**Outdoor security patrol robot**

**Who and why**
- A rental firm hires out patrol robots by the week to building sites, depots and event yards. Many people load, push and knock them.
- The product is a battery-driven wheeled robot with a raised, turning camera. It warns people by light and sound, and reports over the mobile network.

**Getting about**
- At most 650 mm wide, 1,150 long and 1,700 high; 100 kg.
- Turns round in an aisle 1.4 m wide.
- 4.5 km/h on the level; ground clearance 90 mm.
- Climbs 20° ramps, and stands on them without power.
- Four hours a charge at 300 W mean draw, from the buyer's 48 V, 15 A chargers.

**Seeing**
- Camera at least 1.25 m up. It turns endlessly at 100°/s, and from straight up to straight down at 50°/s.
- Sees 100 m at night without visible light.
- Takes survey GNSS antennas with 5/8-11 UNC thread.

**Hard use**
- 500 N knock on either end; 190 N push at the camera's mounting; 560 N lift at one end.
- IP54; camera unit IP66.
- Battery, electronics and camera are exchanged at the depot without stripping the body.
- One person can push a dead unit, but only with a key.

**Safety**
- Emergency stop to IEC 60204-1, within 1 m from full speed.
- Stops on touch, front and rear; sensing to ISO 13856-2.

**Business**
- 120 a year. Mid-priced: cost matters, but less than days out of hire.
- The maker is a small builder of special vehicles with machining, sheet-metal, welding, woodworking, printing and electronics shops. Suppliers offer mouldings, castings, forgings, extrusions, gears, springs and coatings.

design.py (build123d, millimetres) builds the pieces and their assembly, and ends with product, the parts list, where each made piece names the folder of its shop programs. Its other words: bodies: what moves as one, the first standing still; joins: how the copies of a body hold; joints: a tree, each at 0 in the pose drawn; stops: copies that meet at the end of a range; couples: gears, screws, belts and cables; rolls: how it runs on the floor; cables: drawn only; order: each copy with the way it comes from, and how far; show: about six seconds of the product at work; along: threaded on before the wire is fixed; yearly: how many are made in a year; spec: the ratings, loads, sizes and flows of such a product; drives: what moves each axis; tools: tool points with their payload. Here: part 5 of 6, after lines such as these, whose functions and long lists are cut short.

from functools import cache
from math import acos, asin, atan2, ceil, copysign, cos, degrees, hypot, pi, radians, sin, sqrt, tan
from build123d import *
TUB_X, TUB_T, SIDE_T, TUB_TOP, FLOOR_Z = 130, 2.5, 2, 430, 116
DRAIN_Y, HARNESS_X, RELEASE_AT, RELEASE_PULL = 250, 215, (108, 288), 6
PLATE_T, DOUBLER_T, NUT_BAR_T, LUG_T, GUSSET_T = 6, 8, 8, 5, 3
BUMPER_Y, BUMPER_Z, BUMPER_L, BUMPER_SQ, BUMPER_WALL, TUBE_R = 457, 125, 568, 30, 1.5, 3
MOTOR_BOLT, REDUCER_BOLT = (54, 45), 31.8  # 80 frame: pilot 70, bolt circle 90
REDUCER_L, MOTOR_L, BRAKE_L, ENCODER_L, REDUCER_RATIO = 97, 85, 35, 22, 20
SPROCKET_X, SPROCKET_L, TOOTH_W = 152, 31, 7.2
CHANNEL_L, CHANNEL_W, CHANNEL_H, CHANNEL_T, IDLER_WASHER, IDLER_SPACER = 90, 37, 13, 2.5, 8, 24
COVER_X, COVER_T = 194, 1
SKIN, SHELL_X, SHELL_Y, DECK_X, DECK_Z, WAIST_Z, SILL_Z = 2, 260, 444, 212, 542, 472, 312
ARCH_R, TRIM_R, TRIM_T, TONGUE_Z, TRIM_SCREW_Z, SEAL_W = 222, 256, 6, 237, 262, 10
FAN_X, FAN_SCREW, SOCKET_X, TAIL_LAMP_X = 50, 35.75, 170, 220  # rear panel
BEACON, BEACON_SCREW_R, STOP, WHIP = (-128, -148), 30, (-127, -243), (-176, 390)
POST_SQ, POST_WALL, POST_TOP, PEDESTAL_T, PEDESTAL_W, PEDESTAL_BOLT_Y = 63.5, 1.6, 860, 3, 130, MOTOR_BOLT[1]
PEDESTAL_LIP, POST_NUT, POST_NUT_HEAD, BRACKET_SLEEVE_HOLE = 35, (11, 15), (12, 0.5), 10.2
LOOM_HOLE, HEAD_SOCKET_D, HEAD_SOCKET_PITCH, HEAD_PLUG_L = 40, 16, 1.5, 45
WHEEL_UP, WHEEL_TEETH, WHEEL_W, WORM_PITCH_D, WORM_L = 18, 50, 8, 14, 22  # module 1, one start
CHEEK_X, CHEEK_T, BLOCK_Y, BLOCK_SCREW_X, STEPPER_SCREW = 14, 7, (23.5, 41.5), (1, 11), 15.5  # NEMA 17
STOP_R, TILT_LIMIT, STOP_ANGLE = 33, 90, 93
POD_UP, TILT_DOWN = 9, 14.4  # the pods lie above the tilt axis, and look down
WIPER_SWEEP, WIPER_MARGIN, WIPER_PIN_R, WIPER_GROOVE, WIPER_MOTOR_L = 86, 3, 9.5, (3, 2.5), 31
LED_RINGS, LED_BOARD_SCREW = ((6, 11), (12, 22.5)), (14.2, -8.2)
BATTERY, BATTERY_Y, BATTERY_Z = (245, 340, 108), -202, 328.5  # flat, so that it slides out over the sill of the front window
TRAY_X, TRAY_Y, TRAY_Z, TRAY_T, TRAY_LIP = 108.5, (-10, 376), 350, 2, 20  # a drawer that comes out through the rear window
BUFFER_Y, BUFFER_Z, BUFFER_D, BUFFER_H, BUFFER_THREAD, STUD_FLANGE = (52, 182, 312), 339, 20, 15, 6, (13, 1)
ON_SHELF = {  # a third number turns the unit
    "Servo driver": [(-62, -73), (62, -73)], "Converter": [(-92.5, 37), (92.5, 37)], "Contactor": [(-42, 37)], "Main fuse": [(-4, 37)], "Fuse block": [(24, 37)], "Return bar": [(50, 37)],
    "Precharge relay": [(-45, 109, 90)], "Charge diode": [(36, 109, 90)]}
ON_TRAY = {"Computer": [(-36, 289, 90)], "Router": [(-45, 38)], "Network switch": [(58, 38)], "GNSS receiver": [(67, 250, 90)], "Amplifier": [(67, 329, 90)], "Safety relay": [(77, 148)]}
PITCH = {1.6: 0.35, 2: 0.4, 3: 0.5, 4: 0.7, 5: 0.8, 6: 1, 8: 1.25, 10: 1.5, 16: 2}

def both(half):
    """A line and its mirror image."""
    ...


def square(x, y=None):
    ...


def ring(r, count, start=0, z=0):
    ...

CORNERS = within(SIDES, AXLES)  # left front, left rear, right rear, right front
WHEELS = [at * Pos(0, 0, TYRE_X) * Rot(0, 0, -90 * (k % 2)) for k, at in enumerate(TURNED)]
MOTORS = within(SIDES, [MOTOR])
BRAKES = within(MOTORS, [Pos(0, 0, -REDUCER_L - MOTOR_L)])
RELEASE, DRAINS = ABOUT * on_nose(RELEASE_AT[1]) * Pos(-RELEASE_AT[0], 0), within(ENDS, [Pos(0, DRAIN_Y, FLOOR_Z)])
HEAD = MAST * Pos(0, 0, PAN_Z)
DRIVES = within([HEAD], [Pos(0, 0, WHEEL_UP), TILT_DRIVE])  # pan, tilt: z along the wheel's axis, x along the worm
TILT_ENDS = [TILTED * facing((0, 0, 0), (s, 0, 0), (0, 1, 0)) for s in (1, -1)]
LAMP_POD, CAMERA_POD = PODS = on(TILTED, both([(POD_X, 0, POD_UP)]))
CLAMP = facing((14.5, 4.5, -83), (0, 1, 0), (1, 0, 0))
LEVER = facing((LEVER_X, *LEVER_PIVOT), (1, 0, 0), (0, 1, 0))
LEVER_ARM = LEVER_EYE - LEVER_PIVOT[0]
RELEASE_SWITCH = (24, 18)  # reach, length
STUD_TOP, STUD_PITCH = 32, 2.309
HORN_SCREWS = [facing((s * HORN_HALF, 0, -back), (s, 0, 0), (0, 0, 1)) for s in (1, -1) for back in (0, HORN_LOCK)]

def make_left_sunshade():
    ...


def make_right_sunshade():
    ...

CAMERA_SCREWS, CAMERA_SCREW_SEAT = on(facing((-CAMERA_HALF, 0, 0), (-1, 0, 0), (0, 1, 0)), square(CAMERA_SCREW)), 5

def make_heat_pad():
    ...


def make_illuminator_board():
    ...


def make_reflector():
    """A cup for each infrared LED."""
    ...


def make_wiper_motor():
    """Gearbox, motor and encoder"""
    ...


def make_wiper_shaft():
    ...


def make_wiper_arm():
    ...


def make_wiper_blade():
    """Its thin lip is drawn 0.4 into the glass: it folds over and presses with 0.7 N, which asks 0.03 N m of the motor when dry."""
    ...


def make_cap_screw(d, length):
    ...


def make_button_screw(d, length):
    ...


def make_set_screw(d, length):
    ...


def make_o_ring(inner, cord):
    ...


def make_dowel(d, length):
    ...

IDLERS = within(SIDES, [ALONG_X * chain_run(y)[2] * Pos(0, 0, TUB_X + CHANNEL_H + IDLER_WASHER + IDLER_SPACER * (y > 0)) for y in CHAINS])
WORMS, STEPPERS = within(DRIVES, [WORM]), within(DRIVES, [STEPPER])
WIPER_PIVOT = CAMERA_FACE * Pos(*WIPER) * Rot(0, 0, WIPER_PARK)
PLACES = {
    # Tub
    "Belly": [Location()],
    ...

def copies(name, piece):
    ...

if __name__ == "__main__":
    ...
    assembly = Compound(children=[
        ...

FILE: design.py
        *copies("Heat pad", make_heat_pad()),  # Heat pad
        *copies("Illuminator board", make_illuminator_board()),  # Illuminator board
        *copies("Reflector", make_reflector()),  # Reflector
        *copies("Reflector screw", make_cap_screw(3, 12)),  # Reflector screw
        *copies("Wiper motor", make_wiper_motor()),  # Wiper motor
        *copies("Wiper shaft", make_wiper_shaft()),  # Wiper shaft
        *copies("Wiper motor screw", make_cap_screw(1.6, 6)),  # Wiper motor screw
        *copies("Wiper arm", make_wiper_arm()),  # Wiper arm
        *copies("Wiper blade", make_wiper_blade()),  # Wiper blade
        *copies("Wiper ring", make_o_ring(3, 1)),  # Wiper ring
        *copies("Wiper pin", make_dowel(2.5, 8)),  # Wiper pin
        *copies("Wiper screw", make_set_screw(2, 4)),  # Wiper screw
        *copies("Left sunshade", make_left_sunshade()),  # Left sunshade
        *copies("Right sunshade", make_right_sunshade()),  # Right sunshade
        *copies("Shade screw", make_button_screw(3, 10)),  # Shade screw
    ])


# The product

STEEL, STAINLESS, SHEET, BAR, PROFILE, CASTING = "mild steel S235", "stainless steel 303", "aluminium 5052-H32", "aluminium 6061-T6", "aluminium 6063-T6", "aluminium A356"
WHITE, PEARL, GREY, DARK, BLACK = "#f3f3ee paint", "#dfe3e0 paint", "#b9bab4 paint", "#353836 paint", "#141618 paint"
REDUCER = "planetary gearbox, 80 frame, 20:1, 110 N m"
SERVO = "brushless servo motor 48 V 600 W 3000 rpm 1.9 N m, with 1.2 N m spring brake 12 V 8 W, hand release and 2500 line encoder"
IDLER, RELEASE_CABLE = "idler sprocket 08B-1, 13 teeth, on a sealed ball bearing, bore 10", "twin pull cable with sprung twist-lock knob and key lock, M16"
HEADLAMP, FLASHER, STROBE = "LED headlamp 12 V 5 W, M58", "red and blue LED beacon 12 V 3 W", "red and blue LED strobe panel 12 V 6 W"
STOP_BUTTON, AERIAL = "emergency stop button M22, latching, with its spring", "4G glass-fibre antenna 470 with N bulkhead"
SLIP_RING, STEPPING = "capsule slip ring 12.5, 12 ways 2 A, Ethernet", "stepper motor NEMA 17 x 34, 0.28 N m 1.7 A 1.6 mH"
MICRO_GEARMOTOR = "DC motor 12 V 1 W with 298:1 gearbox and two-channel Hall encoder, 30 rpm 0.15 N m"
RUBBER = dict(material="rubber EPDM", finish="black rubber")
CLIP, SEAL = dict(flexible=True, material="spring steel", finish="blackened steel"), dict(material="rubber NBR", finish="black rubber")


def made(material, finish):
    return {"material": material, "finish": finish}


def bought(name, **more):
    return {"bought": name, **more}


def thread(d, start, end, pitch=None, male=False):
    return {"male": male, "d": d, "pitch": pitch or PITCH[d], "from": start, "to": end}


def tapped(d, spots, z0, z1, pitch=None):
    return [thread(d, (p[0], p[1], z0), (p[0], p[1], z1), pitch) for p in spots]


def spot(at, *point):
    return [round(v, 3) for v in (at * Pos(*point)).position]


def pillar_threads(length):
    return [thread(5, (0, 0, 0), (0, 0, -6), male=True), *tapped(5, [(0, 0)], length, length - 9)]


MARKER_STEM = [thread(10, (0, 0, 0), (0, 0, -14), male=True)]
PIECES = {
    "Belly": made(STEEL, GREY),
    "Tub side": made(STEEL, GREY),
    "Fender": made(STEEL, DARK),
    "Sill bar": made(STEEL, GREY),
    "Doubler": made(STEEL, GREY),
    "Nut bar": made(STEEL, GREY),
    "Tub nut": bought("CLINCH M5"),
    "Strap nut": bought("CLINCH M6"),
    "Shelf": made(STEEL, GREY),
    "Shelf nut": bought("CLINCH M4"),
    "Axle brace": made(STEEL, GREY),
    "Battery shelf": made(STEEL, GREY),
    "Battery nut": bought("CLINCH M6"),
    "Fender nut": bought("CLINCH M4"),
    "Floor nut": bought("CLINCH M4"),
    "Flange nut": bought("CLINCH M4"),
    "Buffer stud": bought("weld stud M5x6 with a flange of 13", finish="steel", material=STEEL, threads=[thread(5, (0, 0, 0), (0, 0, BUFFER_THREAD), male=True)]),
    "Corner lug": made(STEEL, GREY),
    "Lug gusset": made(STEEL, GREY),
    "Apron": made(STEEL, DARK),
    "Handle": made(STEEL, GREY),
    "Drain": bought("duckbill drain valve for a hole of 8", **RUBBER),
    "Step": made(STEEL, BLACK),
    "Bumper arm": made(STEEL, BLACK),
    "Bumper tube": made(STEEL, BLACK),
    "Edge rail": made(PROFILE, "black anodised aluminium"),
    "Rail nut": bought("blind rivet nut M3, flush head", finish="zinc steel", material=STEEL, threads=tapped(3, [(0, 0)], 9, 0)),
    "Rail screw": bought("ISO10642 M3x12", finish="stainless steel"),
    "Safety edge": bought("safety edge 30 x 43, 568 long, with 8k2 end resistor", finish="black rubber", material="rubber EPDM", grams=420),
    "Grommet": bought("cable grommet 4 x 8 x 2.5", **RUBBER),
    "Bumper grommet": bought("cable grommet 4 x 8 x 1.5", **RUBBER),
    "Step bolt": bought("ISO4017 M8x20", finish="stainless steel"),
    "Step nut": bought("ISO7040 M8"),
    "Bearing housing": made(BAR, "black anodised aluminium"),
    "Bearing spacer": made(BAR, "aluminium"),
    "Inner spacer": made(BAR, "aluminium"),
    "Axle bearing inner": bought("BEARING 6205"),
    "Axle bearing outer": bought("BEARING 6205"),
    "Housing circlip": bought("circlip DIN 472 52x2", **CLIP),
    "Axle seal": bought("radial shaft seal 30x52x7", **SEAL),
    "Axle": made("steel C45", "zinc steel"),
    "Axle circlip": bought("circlip DIN 471 25x1.2", **CLIP),
    "Housing bolt": bought("ISO4017 M10x20", finish="stainless steel"),
    "Axle key": bought("parallel key DIN 6885 A 8x7x90", material="steel C45"),
    "Sprocket": bought("sprocket 08B-1, 26 teeth, hardened, bore 25 with keyway", finish="blackened steel", material="steel C45"),
    "Wheel hub": made(BAR, "black anodised aluminium"),
    "Wheel stud": bought("ISO4017 M10x30", finish="stainless steel"),
    "Axle washer": bought("hardened washer DIN 6340 17 x 35 x 5", finish="blackened steel", material="steel C45"),
    "Axle nut": bought("ISO7040 M16"),
    "Rim": made(CASTING, "polished aluminium"),
    "Rim ring": made(SHEET, BLACK),
    "Rim screw": bought("ISO4762 M5x16", finish="stainless steel"),
    "Tyre": bought("pneumatic tyre 3.00-8 with tube", finish="#2b2724 rubber", material="rubber NR", grams=2100),
    "Valve": bought("bent tube valve TR87, rim hole 8.3", finish="nickel", material="brass C360", grams=16),
    "Wheel nut": bought("DIN1587 M10", finish="chrome"),
    "Hub cap": made(BAR, "polished aluminium"),
    "Motor plate": made(SHEET, "aluminium"),
    "Reducer case": bought(REDUCER, finish="aluminium", grams=1500, threads=tapped(6, square(REDUCER_BOLT), 0, -14) + tapped(5, square(REDUCER_BOLT), -REDUCER_L, 14 - REDUCER_L)),
    "Reducer output": bought(REDUCER, finish="steel", grams=850),
    "Reducer input": bought(REDUCER, finish="steel", grams=170, threads=[thread(4, spot(CLAMP, 0, 0, -5.25), spot(CLAMP, 0, 0, -16))]),
    "Clamp screw": bought("ISO4762 M4x16", finish="stainless steel"),
    "Motor stator": bought(SERVO, finish=BLACK, grams=1700),
    "Motor rotor": bought(SERVO, finish="steel", grams=750),
    "Motor brake": bought(SERVO, finish="zinc steel", grams=620),
    "Brake lever": bought(SERVO, finish="zinc steel", grams=10),
    "Motor encoder": bought(SERVO, finish="black plastic", grams=110),
    "Motor screw": bought("ISO4762 M5x20", finish="stainless steel"),
    "Reducer screw": bought("ISO4762 M6x16", finish="stainless steel"),
    "Plate washer": bought("ISO7089 M8"),
    "Plate bolt": bought("ISO4017 M8x20", finish="stainless steel"),
    "Idler channel": made(STEEL, GREY),
    "Idler nut": made(STEEL, "zinc steel"),
    "Tension washer": bought("steel spacer 10.5 x 20 x 8", finish="zinc steel", material=STEEL),
    "Idler spacer": bought("steel spacer 10.5 x 20 x 24", finish="zinc steel", material=STEEL),
    "Idler bearing": bought(IDLER, finish="steel", material="bearing steel 100Cr6"),
    "Idler": bought(IDLER, finish="blackened steel", material="steel C45"),
    "Idler washer": bought("ISO7089 M10"),
    "Tension bolt": bought("ISO4017 M10x30", finish="zinc steel"),
    "Long tension bolt": bought("ISO4017 M10x55", finish="zinc steel"),
    "Pinion key": bought("parallel key DIN 6885 A 6x6x28", material="steel C45"),
    "Pinion": bought("double sprocket 08B-1, 2 x 13 teeth, hardened, bore 20 with keyway", finish="blackened steel", material="steel C45", threads=[thread(6, (19, 0, SPROCKET_L / 2), (12.8, 0, SPROCKET_L / 2))]),
    "Pinion screw": bought("ISO4026 M6x6", finish="stainless steel"),
    "Short chain": bought("roller chain 08B-1, 50 links, riveted endless", finish="dark steel", grams=440),
    "Long chain": bought("roller chain 08B-1, 64 links, riveted endless", finish="dark steel", grams=560),
    "Cover spacer": bought("hexagon spacer M5 x 63, male and female", finish="zinc steel", material=STEEL, threads=pillar_threads(COVER_X - COVER_T - TUB_X)),
    "Chain cover": made(SHEET, BLACK),
    "Cover screw": bought("ISO7380 M5x8", finish="stainless steel"),
    "Cover plug": bought("blanking grommet 76 x 1", **RUBBER),
    "Release body": bought(RELEASE_CABLE, finish="nickel", grams=35, threads=[thread(16, (0, 0, 0), (0, 0, -28), 1, True)]),
    "Release knob": bought(RELEASE_CABLE, finish="#b3202a plastic", grams=15),
    "Release switch": bought("contact block, 1 positive break contact 2 A, with M16 collar", finish="dark grey plastic", grams=15, threads=tapped(16, [(0, 0)], 0, -RELEASE_SWITCH[1], 1)),
    "Battery": bought("LiFePO4 battery 48 V 30 Ah with BMS protection and thermistor, 60 A, which reports its charge by CAN", finish="blue plastic", grams=14500),
    "Battery screw": bought("ISO4762 M6x10", finish="stainless steel"),
    "Battery pad": made("foam", "black foam"),
    "Battery strap": made(STEEL, "zinc steel"),
    "Strap spacer": bought("aluminium spacer 6.6 x 16 x 12", finish="aluminium", material=BAR),
    "Strap screw": bought("ISO4762 M6x20", finish="stainless steel"),
    "Servo driver": bought("servo driver 48 V 20 A, 45 A peak, CAN, with two-channel safe torque off, direction inhibits and brake chopper", finish=BLACK, grams=480),
    "Converter": bought("DC-DC converter 48 V to 12 V 15 A, isolated, fused", finish="aluminium", grams=340),
    "Contactor": bought("DC contactor 48 V 100 A with mirror contact, coil 12 V 4 W", finish="black plastic", grams=260),
    "Main fuse": bought("fuse holder with fuse 58 V 50 A", finish="black plastic", grams=70),
    "Return bar": bought("bus bar 100 A with cover", finish="black plastic", grams=80),
    "Fuse block": bought("fuse block 58 V with fuses of 20, 7.5, 7.5 and 3 A", finish="black plastic", grams=90),
    "Braking resistor": bought("aluminium-clad braking resistor 10 ohm 200 W, IP65, with thermal break contact", finish="aluminium", grams=450),
    "Precharge relay": bought("precharge relay 58 V 5 A with resistor 22 ohm, coil 12 V 1 W", finish="black plastic", grams=60),
    "Charge diode": bought("ideal diode module 60 V 30 A", finish="aluminium", grams=55),
    "Shelf screw": bought("ISO4762 M4x8", finish="stainless steel"),
    "Floor screw": bought("ISO4762 M4x8", finish="stainless steel"),
    "Harness socket": bought("keyed multi-pole harness socket 60 V 5 A with its plug, 25 across", finish="dark grey plastic", grams=50),
    "Harness screw": bought("ISO4762 M4x8", finish="stainless steel"),
    "Coax coupler": bought("keyed coaxial connector FAKRA, socket to socket, 50 ohm, 6 GHz, with its two plugs", finish="dark grey plastic", grams=18),
    "Coupler screw": bought("ISO4762 M4x8", finish="stainless steel"),
    "Buffer": bought("rubber buffer 20 x 15, M5 female at both ends", finish="black rubber", grams=14, threads=tapped(5, [(0, 0)], 0, BUFFER_THREAD) + tapped(5, [(0, 0)], BUFFER_H, BUFFER_H - BUFFER_THREAD)),
    "Tray rail": made(PROFILE, "black anodised aluminium"),
    "Electronics tray": made(SHEET, "aluminium"),
    "Buffer screw": bought("ISO7380 M5x8", finish="stainless steel"),
    "Tray lock screw": bought("ISO4762 M4x10", finish="stainless steel"),
    "Computer": bought("fanless industrial computer 12 V 25 W with RS-232", finish="dark grey anodised aluminium", grams=1100),
    "Router": bought("4G router 12 V 5 W", finish=BLACK, grams=280),
    "Network switch": bought("Ethernet switch, 3 ports, 12 V 2 W, with passive power for a camera", finish=BLACK, grams=150),
    "GNSS receiver": bought("RTK GNSS receiver with inertial unit 12 V 2 W", finish="aluminium", grams=160),
    "Amplifier": bought("audio amplifier 12 V 20 W with microphone input", finish="aluminium", grams=170),
    "Safety relay": bought("safety relay 12 V 2 W: two stop channels, two monitored 8k2 edge inputs, monitored reset; 2 instant, 2 delayed and 2 edge contacts 6 A", finish="#e0b810 plastic", grams=260),
    "Tray nut": bought("CLINCH M4"),
    "Tray screw": bought("ISO4762 M4x8", finish="stainless steel"),
    "Controller standoff": bought("STANDOFF M3x10"),
    "Controller board": made("FR4", "green"),
    "Controller screw": bought("ISO4762 M3x8", finish="stainless steel"),
    "Shell": made(SHEET, WHITE),
    "Hood": made(SHEET, WHITE),
    "Tail": made(SHEET, WHITE),
    "Plinth": made(SHEET, WHITE),
    "Plinth cheek": made(SHEET, WHITE),
    "Panel nut": bought("CLINCH M4"),
    "Shell seal": made("foam", "black foam"),
    "Corner seal": made("foam", "black foam"),
    "Arch trim": made("ASA", "#2a2c2b plastic"),
    "Trim nut": bought("CLINCH M5"),
    "Trim screw": bought("ISO7380 M5x10", finish="stainless steel"),
    "Arch nut": bought("flush self-clinching nut M3 for sheet of 2", finish="stainless steel", material=STAINLESS, threads=tapped(3, [(0, 0)], SKIN, 0)),
    "Arch screw": bought("ISO7380 M3x8", finish="blackened steel"),

    "Lug shim": bought("shim washer 5.5 x 18 x 3, from a set of 1 to 5", finish="stainless steel", material="stainless steel 304"),
    "Front gasket": made("foam", "black foam"),
    "Rear gasket": made("foam", "black foam"),
    "Panel spacer": bought("spacer 4.3 x 8 x 2", finish="stainless steel", material="stainless steel 304"),
    "Corner spacer": bought("spacer 9 x 14 x 2", finish="stainless steel", material="stainless steel 304"),
    "Sill seal": made("foam", "black foam"),
    "Panel rib": made(PROFILE, "aluminium"),
    "Lamp panel": made(SHEET, WHITE),
    "Rear panel": made(SHEET, WHITE),
    "Panel screw": bought("ISO7380 M4x10", finish="stainless steel"),
    "Corner washer": bought("thick washer DIN 7349 5.3 x 15 x 2", finish="stainless steel", material="stainless steel 304"),
    "Corner screw": bought("ISO7380 M5x20", finish="stainless steel"),
    "Guard nut": bought("CLINCH M5"),
    "Guard half": made(STEEL, BLACK),
    "Guard upright": made(STEEL, BLACK),
    "Guard screw": bought("ISO7380 M5x10", finish="stainless steel"),
    "Headlamp": bought(HEADLAMP, finish="black plastic", grams=130, threads=[thread(58, (0, 0, 0), (0, 0, -14), 1.5, True)]),
    "Headlamp ring": bought(HEADLAMP, finish="aluminium", grams=15),
    "Headlamp lens": bought(HEADLAMP, finish="#1d2220 glass", grams=25),
    "Headlamp nut": bought("ring nut M58x1.5", finish="black plastic", grams=9, threads=tapped(58, [(0, 0)], 0, 6, 1.5)),
    "Front camera": bought("wide-angle camera 12 V 1 W in an M16 barrel", finish="black plastic", grams=30, threads=[thread(16, (0, 0, 0), (0, 0, -20), 1, True)]),
    "Sonar": bought("ultrasonic range sensor 12 V 0.2 W with trigger input and pulse output", finish="light grey plastic", grams=12),
    "Side sonar": bought("ultrasonic range sensor 12 V 0.3 W with trigger input, in an M22 barrel", finish="light grey plastic", grams=30, threads=[thread(22, (0, 0, 0), (0, 0, -20), 1.5, True)]),
    "Marker gasket": made("rubber EPDM", "black rubber"),
    "Beacon gasket": made("rubber EPDM", "black rubber"),
    "Lamp washer": bought("EPDM sealing washer 58.5 x 76 x 1.5", **RUBBER),
    "Socket washer": bought("EPDM sealing washer 22.5 x 32 x 1.5", **RUBBER),
    "Barrel washer": bought("EPDM sealing washer 16.5 x 22 x 1.5", **RUBBER),
    "Side marker": bought("amber LED marker lamp 12 V 1 W", finish="#e2620f plastic", grams=20, threads=MARKER_STEM),
    "Tail lamp": bought("red LED marker lamp 12 V 1 W", finish="#c01818 plastic", grams=20, threads=MARKER_STEM),
    "Marker nut": bought("ISO4035 M10"),
    "Beacon base": bought(FLASHER, finish="black plastic", grams=170, threads=tapped(4, ring(BEACON_SCREW_R, 3), 0, 12)),
    "Beacon dome": bought(FLASHER, finish="clear", grams=55),
    "Beacon blue lens": bought(FLASHER, finish="#1c2a9a plastic", grams=20),
    "Beacon red lens": bought(FLASHER, finish="#b02020 plastic", grams=20),
    "Beacon screw": bought("ISO7380 M4x12", finish="stainless steel"),
    "Stop switch": bought(STOP_BUTTON, finish="chrome", grams=30, threads=[thread(22, (0, 0, 0), (0, 0, -20), 1.5, True)]),
    "Stop mushroom": bought(STOP_BUTTON, finish="#b3202a plastic", grams=12),
    "Stop contacts": bought("contact block, 2 break contacts 10 A, with M22 collar", finish="dark grey plastic", grams=35, threads=tapped(22, [(0, 0)], 0, -22, 1.5)),
    "Whip base": bought(AERIAL, finish="nickel", grams=70, threads=[thread(16, (0, 0, 0), (0, 0, -16), 1, True)]),
    "Whip foot": bought(AERIAL, finish="black plastic", grams=25),
    "Whip coupler": bought(AERIAL, finish="nickel", grams=15),
    "Whip": bought(AERIAL, finish="black plastic", grams=55),
    "Barrel nut": bought("panel nut M16x1", finish="nickel", grams=5, threads=tapped(16, [(0, 0)], 0, 4, 1)),
    "Fan gasket": made("rubber EPDM", "black rubber"),
    "Fan": bought("fan 80 x 80, 12 V 2 W, with filter", finish="black plastic", grams=110, threads=tapped(4, square(FAN_SCREW), 0, -14)),
    "Fan louvre": bought("rain louvre for 80 x 80", finish="black plastic", material="ASA", grams=30),
    "Fan screw": bought("ISO7380 M4x16", finish="stainless steel"),
    "Isolator": bought("battery isolator switch 48 V 100 A, M22", finish="#b3202a plastic", grams=130, threads=[thread(22, (0, 0, -SKIN), (0, 0, 10), 1.5, True)]),
    "Charge socket": bought("charge socket 58 V 20 A, M22, with pilot contact and cap", finish="black plastic", grams=45, threads=[thread(22, (0, 0, 0), (0, 0, -20), 1.5, True)]),
    "Socket nut": bought("panel nut M22x1.5", finish="nickel", grams=9, threads=tapped(22, [(0, 0)], 0, 5, 1.5)),
    "Pedestal": made(STEEL, GREY),
    "Post": made(STEEL, GREY),
    "Post gusset": made(STEEL, GREY),
    "Post nut": bought("blind rivet nut M8, flush head", finish="zinc steel", material=STEEL, threads=tapped(8, [(0, 0)], POST_NUT[1], 0)),
    "Pedestal bolt": bought("ISO4762 M8x16", finish="stainless steel"),
    "Mast curb": made(PROFILE, WHITE),
    "Mast gasket": made("foam", "black foam"),
    "Mast": made(PROFILE, WHITE),
    "Mast collar": made(SHEET, WHITE),
    "Mast plate": made(SHEET, WHITE),
    "Mast bolt": bought("ISO4762 M8x20", finish="stainless steel"),
    "Bracket pad": made(SHEET, WHITE),
    "Lower arm": made(PROFILE, WHITE),
    "Top arm": made(PROFILE, WHITE),
    "Strut": made(PROFILE, WHITE),
    "Mast grommet": bought("cable grommet 4 x 8 x 3", **RUBBER),
    "Arm grommet": bought("cable grommet 4 x 8 x 2", **RUBBER),
    "Arm plug": bought("ribbed plug for tube 30 x 30 x 2", finish="white plastic", material="LDPE"),
    "Antenna stud": made(BAR, WHITE),
    "GNSS antenna": bought("GNSS survey antenna 120, 5/8-11 UNC", finish="white plastic", grams=320, threads=tapped(15.88, [(0, 0)], 0, 18, STUD_PITCH)),
    "Microphone": bought("weatherproof microphone 12 V 0.5 W", finish="dark grey plastic", grams=180),
    "Microphone screw": bought("ISO4762 M4x12", finish="stainless steel"),
    "Rivet nut": bought("blind rivet nut M4, flat head", finish="zinc steel", material=STEEL, threads=tapped(4, [(0, 0)], 0, -11)),
    "Horn bracket": made(STEEL, WHITE),
    "Bracket sleeve": bought("aluminium spacer 6.6 x 10 x 67", finish="aluminium", material=BAR),
    "Bracket bolt": bought("ISO4762 M6x90", finish="stainless steel"),
    "Bracket nut": bought("ISO7040 M6"),
    "Horn": bought("horn loudspeaker 8 ohm 15 W", finish="#e4e0dc plastic", grams=950, threads=[thread(6, spot(at, 0, 0, 0), spot(at, 0, 0, -14)) for at in HORN_SCREWS]),
    "Horn screw": bought("ISO4762 M6x12", finish="stainless steel"),
    "Strobe case": bought(STROBE, finish="black plastic", grams=190),
    "Strobe blue lens": bought(STROBE, finish="#1435c8 plastic", grams=50),
    "Strobe red lens": bought(STROBE, finish="#e01420 plastic", grams=50),
    "Strobe screw": bought("ISO4762 M3x20", finish="stainless steel"),
    "Damper": made("rubber EPDM", "black rubber"),
    "Head plate": made(SHEET, WHITE),
    "Head socket": bought("screened panel socket M16, 12 poles 3 A, IP67, with its plug", finish="nickel", grams=50, threads=[thread(HEAD_SOCKET_D, (0, 0, 0), (0, 0, PLATE_T), HEAD_SOCKET_PITCH, True)]),
    "Head bolt": bought("ISO7380 M6x45", finish="stainless steel"),
    "Head nut": bought("ISO7040 M6"),
    "Head base": made(BAR, PEARL),
    "Base ring": bought("ORING 104x1.5"),
    "Base screw": bought("ISO10642 M5x12", finish="stainless steel"),
    "Pan seal": bought("radial shaft seal 110x125x7", **SEAL),
    "Pan spindle": made(STAINLESS, "stainless steel"),
    "Spindle screw": bought("ISO10642 M4x12", finish="stainless steel"),
    "Head bearing inner": bought("BEARING 6804"),
    "Head bearing outer": bought("BEARING 6804"),
    "Turntable": made(BAR, "dark grey anodised aluminium"),
    "Table ring": bought("ORING 104x1.5"),
    "Slip ring case": bought(SLIP_RING, finish="black plastic", grams=9),
    "Slip ring rotor": bought(SLIP_RING, finish="black plastic", grams=4),
    "Worm wheel": bought("worm wheel module 1, 50 teeth, throated, for one start, bore 22 with a lip", finish="bronze", material="phosphor bronze"),
    "Tolerance ring": bought("tolerance ring 20 x 22 x 7, slips at 6 N m", finish="stainless steel", grams=1),
    "Tilt worm wheel": bought("worm wheel module 1, 50 teeth, throated, for one start, bore 24 with a lip", finish="bronze", material="phosphor bronze"),
    "Tilt tolerance ring": bought("tolerance ring 22 x 24 x 7, slips at 6 N m", finish="stainless steel", grams=1),
    "Flag collar": made(BAR, "aluminium"),
    "Collar screw": bought("ISO4026 M4x5", finish="stainless steel"),
    "Home flag": bought("ISO2338 2.5x6"),
    "Head circlip": bought("circlip DIN 471 20x1.2", **CLIP),
    "Worm block": made(BAR, "aluminium"),
    "Motor cheek": made(BAR, "aluminium"),
    "Worm shim": bought("shim 9 x 10.9 x 0.2, from a set of 0.1 to 0.3", finish="steel", material="spring steel"),
    "Worm bearing inner": bought("BEARING 685"),
    "Worm bearing outer": bought("BEARING 685"),
    "Worm": made("alloy steel 42CrMo4", "steel"),
    "Cheek dowel": bought("ISO2338 3x10"),
    "Cheek screw": bought("ISO4762 M3x10", finish="stainless steel"),
    "Stepper stator": bought(STEPPING, finish=BLACK, grams=165, threads=tapped(3, square(STEPPER_SCREW), 0, -5)),
    "Stepper rotor": bought(STEPPING, finish="steel", grams=55),
    "Stepper screw": bought("ISO4762 M3x8", finish="stainless steel"),
    "Spur gear": made("brass C360", "brass"),
    "Spur screw": bought("ISO4026 M3x5", finish="stainless steel"),
    "Block dowel": bought("ISO2338 3x10"),
    "Block screw": bought("ISO4762 M4x16", finish="stainless steel"),
    "Home switch": bought("slotted optical switch 3.3 V with logic output", finish="black plastic", grams=2),
    "Home screw": bought("ISO4762 M3x8", finish="stainless steel"),
    "Board carrier": made(SHEET, "aluminium"),
    "Carrier nut": bought("CLINCH M3"),
    "Carrier screw": bought("ISO4762 M3x16", finish="stainless steel"),
    "Head standoff": bought("STANDOFF M3x6"),
    "Gap pad": bought("soft insulating thermal pad 45 x 45 x 4.5, 3 W/mK, self-adhesive on one face", finish="grey rubber", material="silicone"),
    "Head board": made("FR4", "green"),
    "Head board screw": bought("ISO7380 M3x6", finish="stainless steel"),
    "Left housing": made(CASTING, PEARL),
    "Right housing": made(CASTING, PEARL),
    "Housing gasket": made("rubber EPDM", "black rubber"),
    "Limiter": bought("ground dowel sleeve 4.2 x 6 h6 x 7.5", finish="stainless steel", material="stainless steel 304"),
    "Tie screw": bought("ISO4762 M4x25", finish="stainless steel"),
    "Table screw": bought("ISO4762 M4x16", finish="stainless steel"),
    "Tilt seal": bought("radial shaft seal 20x28x4", **SEAL),
    "Tilt shaft": made(STAINLESS, "stainless steel"),
    "Pod hub": made(BAR, "black anodised aluminium"),
    "Lead bush": bought("nylon cable bush 8 x 10", finish="black plastic", material="PA6"),
    "Hub ring": bought("ORING 19.5x1.5"),
    "Hub screw": bought("ISO4026 M4x10", finish="stainless steel"),
    "Stop pin": bought("ISO2338 4x14"),
    "Pod body": made(PROFILE, PEARL),
    "Pod screw": bought("ISO4762 M4x12", finish="stainless steel"),
    "Pod gasket": made("rubber EPDM", "black rubber"),
    "Lamp front": made(BAR, PEARL),
    "Camera front": made(BAR, PEARL),
    "Pod rear": made(BAR, PEARL),
    "Front screw": bought("ISO10642 M3x16", finish="stainless steel"),
    "Rear screw": bought("ISO10642 M3x20", finish="stainless steel"),
    "Lamp glass": bought("toughened glass window 64 x 3", finish="clear", material="glass"),
    "Camera glass": bought("coated glass window 40 x 3", finish="#4a504c glass", material="glass"),
    "Light cell": bought("daylight photocell 5", finish="black plastic", grams=1),
    "Lamp sled": made(SHEET, "aluminium"),
    "Camera sled": made(BAR, "aluminium"),
    "Sled screw": bought("ISO7380 M3x10", finish="stainless steel"),
    "Zoom camera": bought("zoom block camera 1920 x 1080, 20x, 12 V 4 W, Ethernet, with two 4-way sockets of 1.25", finish="black plastic", grams=260, threads=[thread(3, spot(at, 0, 0, 0), spot(at, 0, 0, -6)) for at in CAMERA_SCREWS]),
    "Camera screw": bought("ISO4762 M3x10", finish="stainless steel"),
    "Heat pad": bought("insulating thermal pad 0.5, 3 W/mK", finish="grey rubber", material="silicone"),
    "Illuminator board": made("FR4", "white"),
    "Reflector": bought("LED reflector array 58, 18 cups of 8 degrees", finish="chrome", material="PC", threads=tapped(3, both([LED_BOARD_SCREW]), 0, 8)),
    "Reflector screw": bought("ISO4762 M3x12", finish="stainless steel"),
    "Wiper motor": bought(MICRO_GEARMOTOR, finish="steel", grams=11, threads=tapped(1.6, both([(4.5, 0)]), 0, -3)),
    "Wiper shaft": bought(MICRO_GEARMOTOR, finish="steel", grams=2),
    "Wiper motor screw": bought("ISO4762 M1.6x6", finish="stainless steel"),
    "Wiper arm": made(BAR, "grey anodised aluminium"),
    "Wiper blade": bought("wiper rubber 3 x 3.2 with a lip of 0.5", finish="black rubber", material="rubber EPDM"),
    "Wiper ring": bought("ORING 3x1"),
    "Wiper pin": bought("ISO2338 2.5x8"),
    "Wiper screw": bought("ISO4026 M2x4", finish="stainless steel"),
    "Left sunshade": made(PROFILE, PEARL),
    "Right sunshade": made(PROFILE, PEARL),
    "Shade screw": bought("ISO7380 M3x10", finish="stainless steel"),
}
for name, piece in PIECES.items():
    if "bought" not in piece:
        piece["folder"] = name.lower().replace(" ", "_")
PIECES["Antenna stud"]["threads"] = [thread(15.88, (0, 0, STUD_TOP), (0, 0, 22), STUD_PITCH, True)]
PIECES["Head plate"]["threads"] = tapped(HEAD_SOCKET_D, [(0, 0)], 0, PLATE_T, HEAD_SOCKET_PITCH)


def each(*names):
    """All copies of these pieces."""
    return [f"{name}-{k + 1}" for name in names for k in range(len(PLACES[name]))]


def share(k, of, *names):
    """The copies that belong to the k-th of so many like assemblies."""
    return [copy for name in names for copy in each(name)[k * len(PLACES[name]) // of:(k + 1) * len(PLACES[name]) // of]]


def pairs(a, b, how):
    """Each copy of a joined to its copy of b."""
    a, b = (each(name) if isinstance(name, str) else name for name in (a, b))
    return [[copy, b[k * len(b) // len(a)], how] for k, copy in enumerate(a)]


def place(copy):
    name, _, number = copy.rpartition("-")
    return PLACES[name][int(number) - 1]


def way(at, along=(0, 0, 1)):
    return [round(v, 5) for v in (at * Pos(*along)).position - at.position]


def put(names, side, travel):
    return {"put": names if isinstance(names, list) else [names], "from": list(side), "travel": travel}


def along(names, travel, local=(0, 0, 1)):
    """Steps for copies that each come in along an axis of their own; those that come the same way share a step."""
    steps = {}
    for copy in each(names) if isinstance(names, str) else names:
        steps.setdefault(tuple(v + 0.0 for v in way(place(copy), local)), []).append(copy)
    return [put(some, side, travel) for side, some in steps.items()]


def group(name, first, steps, side, travel):
    return [{"group": name, "steps": [{"put": first if isinstance(first, list) else [first]}, *steps]}, put("@" + name, side, travel)]


ABOVE, BELOW, LEFT, RIGHT, AHEAD, BEHIND = (0, 0, 1), (0, 0, -1), (1, 0, 0), (-1, 0, 0), (0, -1, 0), (0, 1, 0)
WHEEL_NAMES = ["left front wheel", "left rear wheel", "right rear wheel", "right front wheel"]
SIDE_NAMES, AXIS_NAMES = ["left", "right"], ["pan", "tilt"]
IDLER_NAMES = [f"{side} {chain} idler" for side in SIDE_NAMES for chain in ("short", "long")]
WORM_WHEELS, CLUTCHES = each("Worm wheel", "Tilt worm wheel"), each("Tolerance ring", "Tilt tolerance ring")

BODIES = {
    "chassis": ["Belly-1"],
    **{name: share(k, 4, "Axle", "Inner spacer", "Axle bearing inner", "Axle circlip", "Axle key", "Sprocket", "Wheel hub", "Wheel stud", "Axle washer", "Axle nut", "Rim", "Rim ring", "Rim screw", "Tyre", "Valve", "Wheel nut", "Hub cap") for k, name in enumerate(WHEEL_NAMES)},
    **{f"{name} pinion": share(k, 2, "Reducer output", "Pinion key", "Pinion", "Pinion screw") for k, name in enumerate(SIDE_NAMES)},
    **{f"{name} rotor": share(k, 2, "Motor rotor", "Reducer input", "Clamp screw") for k, name in enumerate(SIDE_NAMES)},
    **{name: share(k, 4, "Idler") for k, name in enumerate(IDLER_NAMES)},
    **{f"{name} brake lever": share(k, 2, "Brake lever") for k, name in enumerate(SIDE_NAMES)},
    "brake release": each("Release knob"),
    "head": each("Turntable", "Head bearing outer", "Slip ring rotor", "Worm block", "Motor cheek", "Worm shim", "Worm bearing outer", "Cheek dowel", "Cheek screw", "Stepper stator", "Stepper screw", "Block dowel", "Block screw", "Home switch", "Home screw",
                 "Board carrier", "Carrier nut", "Carrier screw", "Head standoff", "Gap pad", "Head board", "Head board screw", "Left housing", "Right housing", "Housing gasket", "Limiter", "Table ring", "Tie screw", "Table screw", "Tilt seal"),
    **{f"{name} worm": share(k, 2, "Worm", "Worm bearing inner") + share(2 * k, 4, "Spur gear", "Spur screw") for k, name in enumerate(AXIS_NAMES)},
    **{f"{name} rotor": share(k, 2, "Stepper rotor") + share(2 * k + 1, 4, "Spur gear", "Spur screw") for k, name in enumerate(AXIS_NAMES)},
    "pods": share(1, 2, "Flag collar", "Collar screw", "Home flag", "Head bearing inner") + each("Head circlip")[1:]
            + each("Tilt shaft", "Tilt worm wheel", "Tilt tolerance ring", "Lead bush", "Hub ring", "Wiper ring", "Pod hub", "Hub screw", "Stop pin", "Pod body", "Pod screw", "Pod gasket", "Lamp front", "Camera front", "Pod rear", "Front screw", "Rear screw", "Lamp glass", "Camera glass", "Light cell", "Lamp sled",
                   "Camera sled", "Sled screw", "Zoom camera", "Camera screw", "Heat pad", "Illuminator board", "Reflector", "Reflector screw", "Wiper motor", "Wiper motor screw", "Left sunshade", "Right sunshade", "Shade screw"),
    "wiper": each("Wiper shaft", "Wiper arm", "Wiper blade", "Wiper pin", "Wiper screw"),
    "stop button": each("Stop mushroom"),
}

# Screws without a lock nut are set with medium thread locker; screws and bolts that pass through an outer wall are bedded in sealant
JOINS = [
    # MIG welds of the tub, the bumpers, the guards and the pedestal
    *pairs("Tub side", "Belly", "weld"), *pairs("Fender", "Tub side", "weld"), *pairs("Doubler", "Tub side", "weld"), *pairs("Nut bar", "Tub side", "weld"), *pairs("Idler channel", "Tub side", "weld"),
    *([shelf, side, "weld"] for shelf in each("Shelf", "Battery shelf") for side in each("Tub side")), *pairs("Doubler", ["Axle brace-1", "Axle brace-2", "Axle brace-2", "Axle brace-1"], "weld"),
    *([bar, toe, "weld"] for bar in each("Sill bar") for toe in each("Belly", "Fender")), *pairs("Buffer stud", "Tub side", "weld"),
    *(join for name in ("Corner lug", "Lug gusset") for join in pairs(name, ["Fender-1", "Fender-2", "Fender-2", "Fender-1"], "weld")), *pairs("Lug gusset", "Corner lug", "weld"),
    *pairs("Apron", "Fender", "weld"), *pairs("Handle", "Belly", "weld"), *pairs("Bumper arm", "Step", "weld"), *pairs("Bumper arm", "Bumper tube", "weld"),
    ["Guard half-1", "Guard half-2", "weld"], ["Guard half-3", "Guard half-4", "weld"], *pairs("Guard upright", "Guard half", "weld"),
    *pairs(each("Post", "Post gusset"), "Pedestal", "weld"), *pairs("Post gusset", "Post", "weld"),
    # TIG welds of the shell, the mast and the antenna bracket, dressed flush where they show
    *pairs(each("Hood", "Tail", "Plinth", "Plinth cheek"), "Shell", "weld"), *pairs(each("Plinth cheek", "Mast curb"), "Plinth", "weld"), *pairs(each("Mast collar", "Mast plate"), "Mast", "weld"),
    *pairs(each("Lower arm", "Top arm"), "Bracket pad", "weld"), *pairs(each("Lower arm", "Top arm"), "Strut", "weld"), ["Antenna stud-1", "Top arm-1", "weld"],
    # Bearings, seals, clips and pressed fittings
    *pairs("Axle bearing inner", "Axle", "press"), *pairs("Axle bearing outer", "Bearing housing", "press"), *pairs("Axle seal", "Bearing housing", "press"),
    *pairs("Housing circlip", "Bearing housing", "snap"), *pairs("Axle circlip", "Axle", "snap"), *pairs("Head circlip", ["Pan spindle-1", "Tilt shaft-1", "Tilt shaft-1"], "snap"),
    *pairs("Tyre", "Rim", "press"), *pairs("Valve", "Tyre", "glue"),  # air holds the beads on their seats, and the valve is vulcanised to the tube
    *pairs(CLUTCHES, WORM_WHEELS, "press"), *pairs(CLUTCHES, ["Pan spindle-1", "Tilt shaft-1"], "press"),  # slip clutches: they hold twice the drives' peak, and turn at 6 N m
    *pairs("Tub nut", "Tub side", "press"), *pairs("Strap nut", "Tub side", "press"), *pairs("Shelf nut", "Shelf", "press"), *pairs("Rail nut", "Bumper tube", "crimp"),
    *pairs("Floor nut", "Belly", "press"), *pairs("Flange nut", "Tub side", "press"), *pairs("Post nut", "Post", "crimp"), *pairs("Battery nut", "Battery shelf", "press"), *pairs("Fender nut", ["Fender-1", "Fender-2", "Fender-2", "Fender-1"], "press"),
    *pairs("Cheek dowel", "Worm block", "press"), *pairs("Block dowel", ["Turntable-1", "Left housing-1"], "press"), *pairs("Limiter", "Left housing", "press"),
    *pairs("Lead bush", "Tilt shaft", "press"), ["Arm plug-1", "Top arm-1", "press"], ["Wiper pin-1", "Wiper arm-1", "press"],
    *pairs("Hub cap", "Rim", "press"), *pairs("Motor rotor", "Reducer input", "clamp"),
    *pairs(each("Trim nut", "Arch nut"), "Shell", "press"), *pairs("Panel nut", ["Hood-1", "Tail-1"], "press"), *pairs("Guard nut", ["Lamp panel-1", "Rear panel-1"], "press"),
    *pairs(each("Controller standoff", "Tray nut"), "Electronics tray", "press"), *pairs(each("Head standoff", "Carrier nut"), "Board carrier", "press"), *pairs("Rivet nut", "Lower arm", "crimp"),
    *pairs("Head bearing inner", ["Pan spindle-1", "Tilt shaft-1"], "press"), *pairs("Head bearing outer", ["Turntable-1", "Turntable-1", "Left housing-1", "Right housing-1"], "press"),
    *pairs("Worm bearing inner", "Worm", "press"), *pairs("Worm bearing outer", ["Worm block-1", "Motor cheek-1", "Worm block-2", "Motor cheek-2"], "press"),
    ["Pan seal-1", "Head base-1", "press"], *pairs("Tilt seal", ["Left housing-1", "Right housing-1"], "press"), *pairs("Home flag", "Flag collar", "press"), ["Stop pin-1", "Pod hub-2", "press"],
    # Foam tape, adhesive and sealant
    *pairs("Arch trim", "Shell", "glue"), *pairs("Shell seal", "Shell", "glue"), *pairs("Corner seal", each("Hood", "Tail"), "glue"), *pairs("Safety edge", "Edge rail", "glue"), *pairs("Battery pad", each("Battery strap", "Tub side"), "glue"), *pairs("Lug shim", "Corner lug", "glue"),
    *(join for name in ("Sill seal", "Panel rib") for join in pairs(name, ["Lamp panel-1", "Rear panel-1"], "glue")), ["Mast gasket-1", "Mast collar-1", "glue"], ["Slip ring case-1", "Pan spindle-1", "glue"],
    ["Lamp glass-1", "Lamp front-1", "glue"], ["Camera glass-1", "Camera front-1", "glue"], ["Light cell-1", "Camera front-1", "glue"], ["Wiper blade-1", "Wiper arm-1", "glue"], ["Gap pad-1", "Board carrier-1", "glue"],
    *pairs("Sonar", ["Lamp panel-1", "Rear panel-1"], "glue"), *pairs("Strobe case", "Mast", "glue"), *pairs("Strobe blue lens", "Strobe case", "glue"), *pairs("Strobe red lens", "Strobe case", "glue"),
]


def hinge(name, on_body, moves, at, **more):
    return {"name": name, "type": "hinge", "on": on_body, "moves": moves, "at": spot(at, 0, 0, 0), "axis": way(at), **more}


JOINTS = [
    *({**hinge(name, "chassis", name, at), "axis": LEFT} for name, at in zip(WHEEL_NAMES, WHEELS)),
    *({**hinge(f"{name} {part}", "chassis", f"{name} {part}", at), "axis": LEFT} for name, at in zip(SIDE_NAMES, MOTORS) for part in ("pinion", "rotor")),
    *({**hinge(name, "chassis", name, at), "axis": LEFT} for name, at in zip(IDLER_NAMES, IDLERS)),
    {**hinge("brake release", "chassis", "brake release", RELEASE), "type": "slide", "range": [0, RELEASE_PULL], "holds_by": ["Release knob-1", "Release body-1"]},  # a twist locks it out
    *(hinge(f"{name} brake lever", "chassis", f"{name} brake lever", at * LEVER) for name, at in zip(SIDE_NAMES, BRAKES)),
    hinge("pan", "chassis", "head", HEAD),
    hinge("tilt", "head", "pods", TILT_ENDS[0], range=[-TILT_LIMIT - TILT_DOWN, TILT_LIMIT - TILT_DOWN]),
    *(hinge(f"{name} worm", "head", f"{name} worm", at) for name, at in zip(AXIS_NAMES, WORMS)),
    *(hinge(f"{name} rotor", "head", f"{name} rotor", at) for name, at in zip(AXIS_NAMES, STEPPERS)),
    hinge("wiper", "pods", "wiper", WIPER_PIVOT, range=[-WIPER_SWEEP, 0]),
    {"name": "stop button", "type": "slide", "on": "chassis", "moves": "stop button", "at": [*STOP, DECK_Z], "axis": BELOW, "range": [0, 4], "holds_by": ["Stop mushroom-1", "Stop switch-1"]},  # it latches, and a twist lets it go
]

COUPLES = [
    *(couple for k, side in enumerate(SIDE_NAMES) for couple in (
        {"follows": f"{side} pinion", "drive": WHEEL_NAMES[2 * k], "between": [f"Pinion-{k + 1}", f"Sprocket-{2 * k + 1}"], "belt": f"Short chain-{k + 1}"},
        {"follows": WHEEL_NAMES[2 * k + 1], "drive": f"{side} pinion", "between": [f"Sprocket-{2 * k + 2}", f"Pinion-{k + 1}"], "belt": f"Long chain-{k + 1}"},
        *({"follows": IDLER_NAMES[2 * k + n], "drive": f"{side} pinion", "between": [f"Idler-{2 * k + n + 1}", f"Pinion-{k + 1}"], "belt": f"{chain} chain-{k + 1}", "crossed": True} for n, chain in enumerate(("Short", "Long"))),
        {"follows": f"{side} brake lever", "drive": "brake release", "ratio": degrees(1 / LEVER_ARM), "cable": True},
        {"follows": f"{side} rotor", "drive": f"{side} pinion", "ratio": REDUCER_RATIO, "between": [f"Reducer input-{k + 1}", f"Reducer output-{k + 1}"], "unit": True})),
    *(couple for k, axis in enumerate(AXIS_NAMES) for couple in (
        {"follows": f"{axis} worm", "drive": axis, "ratio": WHEEL_TEETH, "between": [f"Worm-{k + 1}", WORM_WHEELS[k]]},
        {"follows": f"{axis} rotor", "drive": f"{axis} worm", "ratio": -1, "between": [f"Spur gear-{2 * k + 2}", f"Spur gear-{2 * k + 1}"]})),
]

# Brakes: 2 x 1.2 N m x 40 is 530 N at the tyres. They hold 385 N on that slope; down it they press on the tyres with 0.50 of the load, where the rear wheels would lift at 0.6.
# Stopping: no ramp of the drivers is steeper than 1.5 m/s2. Down 20 degrees that asks (1.5 + 3.36) / 9.22 = 0.53, so all four wheels stay down; from 1.41 m/s it takes 0.94 s and 0.67 m.
# Speed: where a sonar sees anything within 1.5 m, the controller holds the robot to 0.2 m/s; from that it stops in 20, inside the safety edge's 27 of travel. Over 8 degrees of slope it holds it to 0.5 m/s.
# Braking resistors: 400 W in all, and 670 W at 58 V. Down 20 degrees the drives return 135 W; even at full speed it would be 385 W, and 565 W as a stop begins.
# Head: on 12 V and 1 A a stepper gives 0.1 N m at 1000 rpm and 0.15 when slow; x 50 x 0.43 that is 2.1 and 3.2 N m, against 1.2 for seal and speeding up.
# Pan and tilt have no brake: their worms, with a lead of 4 degrees, lock themselves
DRIVEN = [
    *({"joint": WHEEL_NAMES[2 * k], "by": share(k, 2, "Motor stator", "Motor rotor"), "rated": 64, "peak": 100, "speed": 450, "brake": True} for k in (0, 1)),
    *({"joint": axis, "by": share(k, 2, "Stepper stator", "Stepper rotor"), "rated": 2, "peak": 3, "speed": speed, "brake": True} for k, (axis, speed) in enumerate(zip(AXIS_NAMES, (120, 60)))),
    {"joint": "wiper", "by": each("Wiper motor", "Wiper shaft"), "rated": 0.08, "peak": 0.15, "speed": 180},
]


def tub_steps():
    sides, fenders = [], []
    for k, (out, corners) in enumerate(((LEFT, (1, 4)), (RIGHT, (2, 3)))):
        sides += group(f"side {k + 1}", f"Tub side-{k + 1}", [*along(share(k, 2, "Tub nut", "Strap nut", "Flange nut", "Buffer stud"), 10), *along(share(k, 2, "Doubler", "Nut bar"), 30, BELOW), *along(share(k, 2, "Idler channel"), 20)], out, 40)
        nuts = along([nut for n in corners for nut in share(n - 1, 4, "Fender nut")], 10)
        fenders += group(f"fender {k + 1}", f"Fender-{k + 1}", [*nuts, *(put([f"{name}-{n}" for n in corners], ABOVE, 30) for name in ("Corner lug", "Lug gusset")), put(share(k, 2, "Apron"), BELOW, 30)], out, 60)
    members = [put(each("Axle brace"), RIGHT, 30), *group("power shelf", "Shelf-1", along("Shelf nut", 10), RIGHT, 30), put("Battery shelf-1", RIGHT, 30)]
    feet = [{"put": [nut], "path": [[0, 0, -10], [-place(nut).position.X, 0, 0], [0, 0, 200]]} for nut in each("Battery nut")]  # through the shelf's notch
    return [{"put": ["Belly-1"]}, *along("Floor nut", 10), *along("Handle", 40, (0, 1, 0)), *sides[:2], *members, *sides[2:], *fenders, *along("Sill bar", 20), *feet, put(each("Drain"), BELOW, 10)]


def bumper_steps(k):
    one, out = lambda *names: share(k, 2, *names), (AHEAD, BEHIND)[k]
    steps = [put(one("Bumper arm"), BELOW, 40), put(one("Bumper tube"), BELOW, 40), *along(one("Bumper grommet"), 10), put(one("Rail nut"), out, 15), put(one("Edge rail"), out, 20), *along(one("Rail screw"), 20), *along(one("Safety edge"), BUMPER_L + 10, LEFT)]
    nuts = {"put": one("Step nut"), "path": [[20 * v for v in way(place(one("Step nut")[0]))], [0, 0, 35], [0, -355 * out[1], 0], [0, 0, 225]]}  # from the tub's open middle, between axle brace and shelf
    return [*group(f"bumper {k + 1}", one("Step"), steps, out, 80), *along(one("Step bolt"), 30), nuts, *along(one("Grommet"), 10)]


def axle_steps(k):
    one, out = lambda name: share(k, 4, name), way(CORNERS[k])
    bearings = [put([inner, outer], out, 110) for inner, outer in zip(one("Axle bearing inner"), one("Axle bearing outer"))]
    steps = [bearings[0], put(one("Bearing spacer") + one("Inner spacer"), out, 100), bearings[1], put(one("Housing circlip"), out, 20), put(one("Axle seal"), out, 20), put(one("Axle"), out, 120), put(one("Axle circlip"), [-v for v in out], 20), *along(one("Axle key"), 15)]
    return [*group(f"axle {k + 1}", one("Bearing housing"), steps, out, 110), put(one("Housing bolt"), out, 30), put(one("Sprocket"), out, 135)]


def motor_steps(k):
    one, out, back = lambda *names: share(k, 2, *names), (LEFT, RIGHT)[k], (RIGHT, LEFT)[k]
    steps = [put(one("Motor stator", "Motor rotor", "Motor brake", "Brake lever", "Motor encoder"), back, 50), put(one("Motor screw"), back, 160), *along(one("Clamp screw"), 60), put(one("Motor plate"), out, 60), put(one("Reducer screw"), out, 25),
             *along(one("Pinion key"), 15), put(one("Pinion"), out, 35), *along(one("Pinion screw"), 20)]
    idlers = [put(one("Idler nut"), ABOVE, CHANNEL_L / 2), put(one("Tension washer"), out, 10), put(one("Idler spacer"), out, 10), *(put(list(unit), out, 15) for unit in zip(one("Idler bearing"), one("Idler"))),
              put(one("Idler washer"), out, 10), put(one("Tension bolt", "Long tension bolt"), out, 60)]
    return [*group(f"gearmotor {k + 1}", one("Reducer case", "Reducer output", "Reducer input"), steps, out, 260), put(one("Plate washer"), out, 10), put(one("Plate bolt"), out, 30), *idlers,
            {"put": one("Short chain"), "in_place": "wound"}, {"put": one("Long chain"), "in_place": "wound"}, put(one("Cover spacer"), out, 20), put(one("Chain cover"), out, 160), put(one("Cover screw"), out, 20), put(one("Cover plug"), out, 10)]


def wheel_steps(k):
    one, out = lambda name: share(k, 4, name), way(CORNERS[k])
    back = [-v for v in out]
    return [*group(f"hub {k + 1}", one("Wheel hub"), [put(one("Wheel stud"), back, 40)], out, 110), put(one("Axle washer"), out, 30), put(one("Axle nut"), out, 30),
            *group(f"wheel {k + 1}", one("Rim"), [put(one("Tyre"), back, 80), {"put": one("Valve"), "path": [[16 * v for v in way(place(one("Valve")[0]))], [50 * v for v in out]]}, put(one("Rim ring"), back, 30), put(one("Rim screw"), back, 30)], out, 100), put(one("Wheel nut"), out, 25), put(one("Hub cap"), out, 35)]


def floor_steps():
    """The braking resistors go in through the tub's open middle, before the gearmotors."""
    return [{"put": ["Braking resistor-2"], "path": [[0, 0, 5], [0, 180, 0], [0, 0, 320]]}, put("Braking resistor-1", ABOVE, 320), put(each("Floor screw"), ABOVE, 20)]


def electric_steps():
    release = [*along(["Barrel washer-3"], 10), put(each("Release body", "Release knob"), way(RELEASE), 35), *along(["Barrel nut-3"], 30), *along("Release switch", 25, BELOW)]
    return [*release, put(each(*ON_SHELF), ABOVE, 200), put(each("Shelf screw"), ABOVE, 20), *along("Harness socket", 20), *along("Harness screw", 20), *along(each("Battery pad")[1:], 15, BELOW),
            put(each("Coax coupler", "Strap spacer"), ABOVE, 20), *group("strap", "Battery strap-1", [put("Battery pad-1", BELOW, 10)], ABOVE, 20), put(each("Strap screw", "Coupler screw"), ABOVE, 25),
            *along("Buffer", 10), put("Tray rail-1", RIGHT, 20), put("Tray rail-2", LEFT, 20), *along("Buffer screw", 15),
            *group("pedestal", "Pedestal-1", [put("Post-1", ABOVE, 50), put(each("Post gusset"), ABOVE, 40), *along("Post nut", 20)], ABOVE, 30), put(each("Pedestal bolt"), ABOVE, 30)]


def shell_steps():
    plinth = group("plinth", "Plinth-1", [put("Plinth cheek-1", LEFT, 20), put("Plinth cheek-2", RIGHT, 20), put("Mast curb-1", ABOVE, 20)], ABOVE, 30)
    ends = [step for k, (name, out) in enumerate((("Hood-1", AHEAD), ("Tail-1", BEHIND))) for step in group(f"end {k + 1}", name, along(share(k, 2, "Panel nut"), 10), out, 160)]
    fittings = [*along("Trim nut", 10), *along("Arch nut", 10, BELOW), put("Shell seal-1", RIGHT, 20), put("Shell seal-2", LEFT, 20), put("Arch trim-1", LEFT, 20), put("Arch trim-2", RIGHT, 20), *along("Arch screw", 15),
                *along(each("Marker gasket")[:2] + each("Socket washer")[:3] + ["Beacon gasket-1", "Barrel washer-1"], 10),
                *along(each("Side marker", "Side sonar"), 40), *along(each("Marker nut")[:2] + each("Socket nut")[:2], 35),
                put(each("Beacon base", "Beacon dome", "Beacon blue lens", "Beacon red lens"), ABOVE, 20), *along("Beacon screw", 20), put(each("Stop switch", "Stop mushroom"), ABOVE, 35), put("Stop contacts-1", BELOW, 30),
                put(each("Whip base", "Whip foot", "Whip coupler", "Whip"), ABOVE, 30), *along(["Barrel nut-1"], 25)]
    return [*group("shell", "Shell-1", [*ends, *plinth, *fittings], ABOVE, POST_TOP - TONGUE_Z + 20), *along("Trim screw", 25), *(put(shim, RIGHT if place(shim).position.X > 0 else LEFT, 30) for shim in each("Lug shim")), put(each("Corner seal"), BELOW, 12)]


def guard_steps(k):
    out = (AHEAD, BEHIND)[k]
    return [*group(f"guard {k + 1}", f"Guard half-{2 * k + 1}", [*along([f"Guard half-{2 * k + 2}"], 20, (1, 0, 0)), put(share(k, 2, "Guard upright"), [-v for v in out], 30)], out, 30), *along(share(k, 2, "Guard screw"), 30)]


def closing_steps():
    """The tray slides in at the rear and the battery in front; each panel goes on whole, with its guard. They come out again the same way, under the shell and the mast."""
    units = [put(each("Controller standoff", "Tray nut"), BELOW, 15), put(each(*ON_TRAY, "Controller board"), ABOVE, 30), put(each("Tray screw", "Controller screw"), ABOVE, 20)]
    front = [*along(share(0, 2, "Guard nut"), 10), put(share(0, 2, "Sill seal", "Panel rib"), BEHIND, 15), put(each("Lamp washer") + ["Barrel washer-2"], AHEAD, 10), *along(share(0, 2, "Sonar") + ["Front camera-1"], 40),
             *(put(share(k, 2, "Headlamp", "Headlamp ring", "Headlamp lens"), AHEAD, 50) for k in (0, 1)), *along(each("Headlamp nut") + ["Barrel nut-2"], 45)]
    rear = [*along(share(1, 2, "Guard nut"), 10), put(share(1, 2, "Sill seal", "Panel rib"), AHEAD, 15), *along(each("Marker gasket")[2:] + each("Socket washer")[3:], 10), *along(share(1, 2, "Sonar") + each("Tail lamp", "Charge socket"), 40), put(each("Fan gasket")[:2], AHEAD, 10), put(each("Fan", "Isolator"), AHEAD, 35),
            put(each("Fan gasket")[2:], BEHIND, 10), put(each("Fan louvre"), BEHIND, 20), *along(each("Marker nut")[2:] + each("Socket nut")[2:], 40), *along("Fan screw", 20)]
    return [*group("tray", "Electronics tray-1", units, BEHIND, SHELL_Y - TRAY_Y[0] + 10), *along("Tray lock screw", 20),
            put("Battery-1", AHEAD, BATTERY[1] + 90), put(each("Battery screw"), ABOVE, 20), *along(each("Front gasket", "Rear gasket"), 10), *along(each("Panel spacer", "Corner spacer"), 10),
            *group("lamp panel", "Lamp panel-1", front + guard_steps(0), AHEAD, 60), *group("rear panel", "Rear panel-1", rear + guard_steps(1), BEHIND, 60), *along("Corner washer", 10), *along(each("Panel screw", "Corner screw"), 35)]


def mast_steps():
    """The mast is dressed and wired on the bench; as it is lowered, its loom drops through the post."""
    bracket = [put("Strut-1", ABOVE, 30), put("Top arm-1", ABOVE, 30), put(each("Bracket pad"), AHEAD, 20), put("Antenna stud-1", ABOVE, 15), put(each("Arm grommet", "Rivet nut"), ABOVE, 15), *along("Arm plug", 15), put("Microphone-1", LEFT, 40),
               *along("Microphone screw", 15), put("GNSS antenna-1", ABOVE, 25)]
    dress = [put("Mast collar-1", BELOW, 20), put("Mast plate-1", ABOVE, 20), put("Mast gasket-1", BELOW, 20), *along("Mast grommet", 10), put(each("Bracket sleeve"), BEHIND, 75),
             *group("antenna bracket", "Lower arm-1", bracket, BEHIND, 30), put("Horn bracket-1", AHEAD, 20), *along("Bracket bolt", 100), *along("Bracket nut", 25), put("Horn-1", AHEAD, 80), *along("Horn screw", 20),
             *(put(share(k, 2, "Strobe case", "Strobe blue lens", "Strobe red lens"), out, 20) for k, out in enumerate((LEFT, RIGHT))), *along("Strobe screw", 35)]
    return [*group("mast", "Mast-1", dress, ABOVE, 210), *along("Mast bolt", 30), put("Damper-1", ABOVE, 20)]


def worm_steps(k, travel):
    one, out = lambda *names: share(k, 2, *names), way(WORMS[k])
    rings = list(zip(one("Worm bearing inner"), one("Worm bearing outer")))
    steps = [put(one("Worm shim"), out, 20), put(list(rings[0]), out, 20), *along(one("Cheek dowel"), 15), put(one("Worm"), out, 30), put(list(rings[1]), out, 25), put(one("Motor cheek"), out, 25), *along(one("Cheek screw"), 20), put(one("Stepper stator", "Stepper rotor"), [-v for v in out], 30),
             *along(one("Stepper screw"), 20), *(put(spur, out, 20) for spur in one("Spur gear")), *along(one("Spur screw"), 10)]
    return group(f"{AXIS_NAMES[k]} drive", one("Worm block"), steps, way(DRIVES[k], (0, 1, 0)), travel)


def wheel_on_shaft(k):
    """On the tilt shaft, collar and wheel come from opposite ends and meet at the raised seat."""
    one, out = lambda name: share(k, 2, name), way(DRIVES[k])
    back = [-v for v in out]
    return [*group(f"{AXIS_NAMES[k]} collar", one("Flag collar"), [put(one("Home flag"), out, 15)], (out, back)[k], (35, 50)[k]), *along(one("Collar screw"), 15),
            *group(f"{AXIS_NAMES[k]} wheel", WORM_WHEELS[k], [put(CLUTCHES[k], back, 10)], out, (20, 115)[k]), put(f"Head circlip-{k + 1}", out, (10, 105)[k])]

def pod_steps(k):
    """The body goes on the shaft with both ends open, so that the leads come out into it and are plugged in as it is filled."""
    one, ahead, behind = lambda *names: share(k, 2, *names), way(PODS[k], AHEAD), way(PODS[k], BEHIND)
    gaskets, out = one("Pod gasket"), (LEFT, RIGHT)[k]
    if k:
        hub = group("stop hub", one("Pod hub"), [put("Stop pin-1", LEFT, 20), put(one("Hub ring"), out, 5)], LEFT, 20)
        inside = group("camera", "Zoom camera-1", [put("Camera sled-1", out, 10), *along("Camera screw", 20)], behind, 135)
        front = group("camera front", "Camera front-1", [*along(each("Camera glass", "Light cell"), 15), put("Wiper ring-1", behind, 5), put(each("Wiper motor", "Wiper shaft"), behind, 20), *along("Wiper motor screw", 10),
                                                         *group("wiper", "Wiper arm-1", [put(each("Wiper blade", "Wiper pin"), behind, 10)], ahead, 10), *along("Wiper screw", 10)], ahead, 35)
    else:
        hub = group("lamp hub", one("Pod hub"), [put(one("Hub ring"), out, 5)], RIGHT, 20)
        inside = group("illuminator", "Lamp sled-1", [put("Heat pad-1", ahead, 10), put("Illuminator board-1", ahead, 10), put("Reflector-1", ahead, 10), *along("Reflector screw", 20)], ahead, 100)
        front = group("lamp front", "Lamp front-1", along("Lamp glass", 10), ahead, 20)
    return [*group(f"pod {k + 1}", one("Pod body"), [*hub, *along(one("Pod screw"), 20)], out, 30), *along(one("Hub screw"), 60), *inside, *along(one("Sled screw"), 15), put(gaskets[0], ahead, 15), *front, *along(one("Front screw"), 25),
            put(gaskets[1], behind, 10), put(one("Pod rear"), behind, 15), *along(one("Rear screw"), 25), put(("Left sunshade-1", "Right sunshade-1")[k], behind, 170), *along(one("Shade screw"), 15)]


def head_steps():
    """The pods' leads are drawn through the tilt shaft by their small ends, and plugged into the board, before the right half closes the housing."""
    rings = [list(both_rings) for both_rings in zip(each("Head bearing inner"), each("Head bearing outer"))]
    # The spindle is pressed in while an anvil sleeve still reaches the lower bearing's inner ring; the upper bearing follows, pressed by both its rings
    table = [put(rings[0], BELOW, 15), put("Pan spindle-1", BELOW, 70), put(rings[1], ABOVE, 40), put("Home switch-1", ABOVE, 15), *along(["Home screw-1"], 15), *wheel_on_shaft(0), put(each("Slip ring case", "Slip ring rotor"), ABOVE, 40),
             *worm_steps(0, 30), put(share(0, 2, "Block dowel"), BELOW, 20), *along(share(0, 2, "Block screw"), 20),
             *group("head board", "Board carrier-1", [put(each("Carrier nut"), ABOVE, 10), put(each("Head standoff"), AHEAD, 10), put("Gap pad-1", BEHIND, 10), put("Head board-1", BEHIND, 20), *along("Head board screw", 15)], AHEAD, 30), *along("Carrier screw", 20)]
    # Sleeves back the tilt bearings' inner rings through the empty seal seats; the seals go in last, over a fitting sleeve
    left = [put(rings[2], RIGHT, 60), put(share(1, 2, "Block dowel"), RIGHT, 60), put(each("Limiter"), RIGHT, 10), put("Home switch-2", RIGHT, 60), *along(["Home screw-2"], 60),
            *group("tilt gearing", "Tilt shaft-1", [*wheel_on_shaft(1), put("Head circlip-3", RIGHT, 35), *along("Lead bush", 10), *worm_steps(1, 30)], RIGHT, 130), *along(share(1, 2, "Block screw"), 30)]
    return [put("Table ring-1", ABOVE, 5), *table, *group("left half", "Left housing-1", left, LEFT, 160), put("Housing gasket-1", RIGHT, 90), *group("right half", "Right housing-1", [put(rings[3], LEFT, 60)], RIGHT, 90),
            *along("Tie screw", 70), *along("Tilt seal", 25), *along("Table screw", 25), *group("base", "Head base-1", [put("Pan seal-1", ABOVE, 15)], BELOW, 50), *along("Spindle screw", 20), *pod_steps(0), *pod_steps(1), put("Base ring-1", BELOW, 5),
            *group("head plate", "Head plate-1", [put("Head socket-1", BELOW, 15)], BELOW, 20), *along("Base screw", 20)]
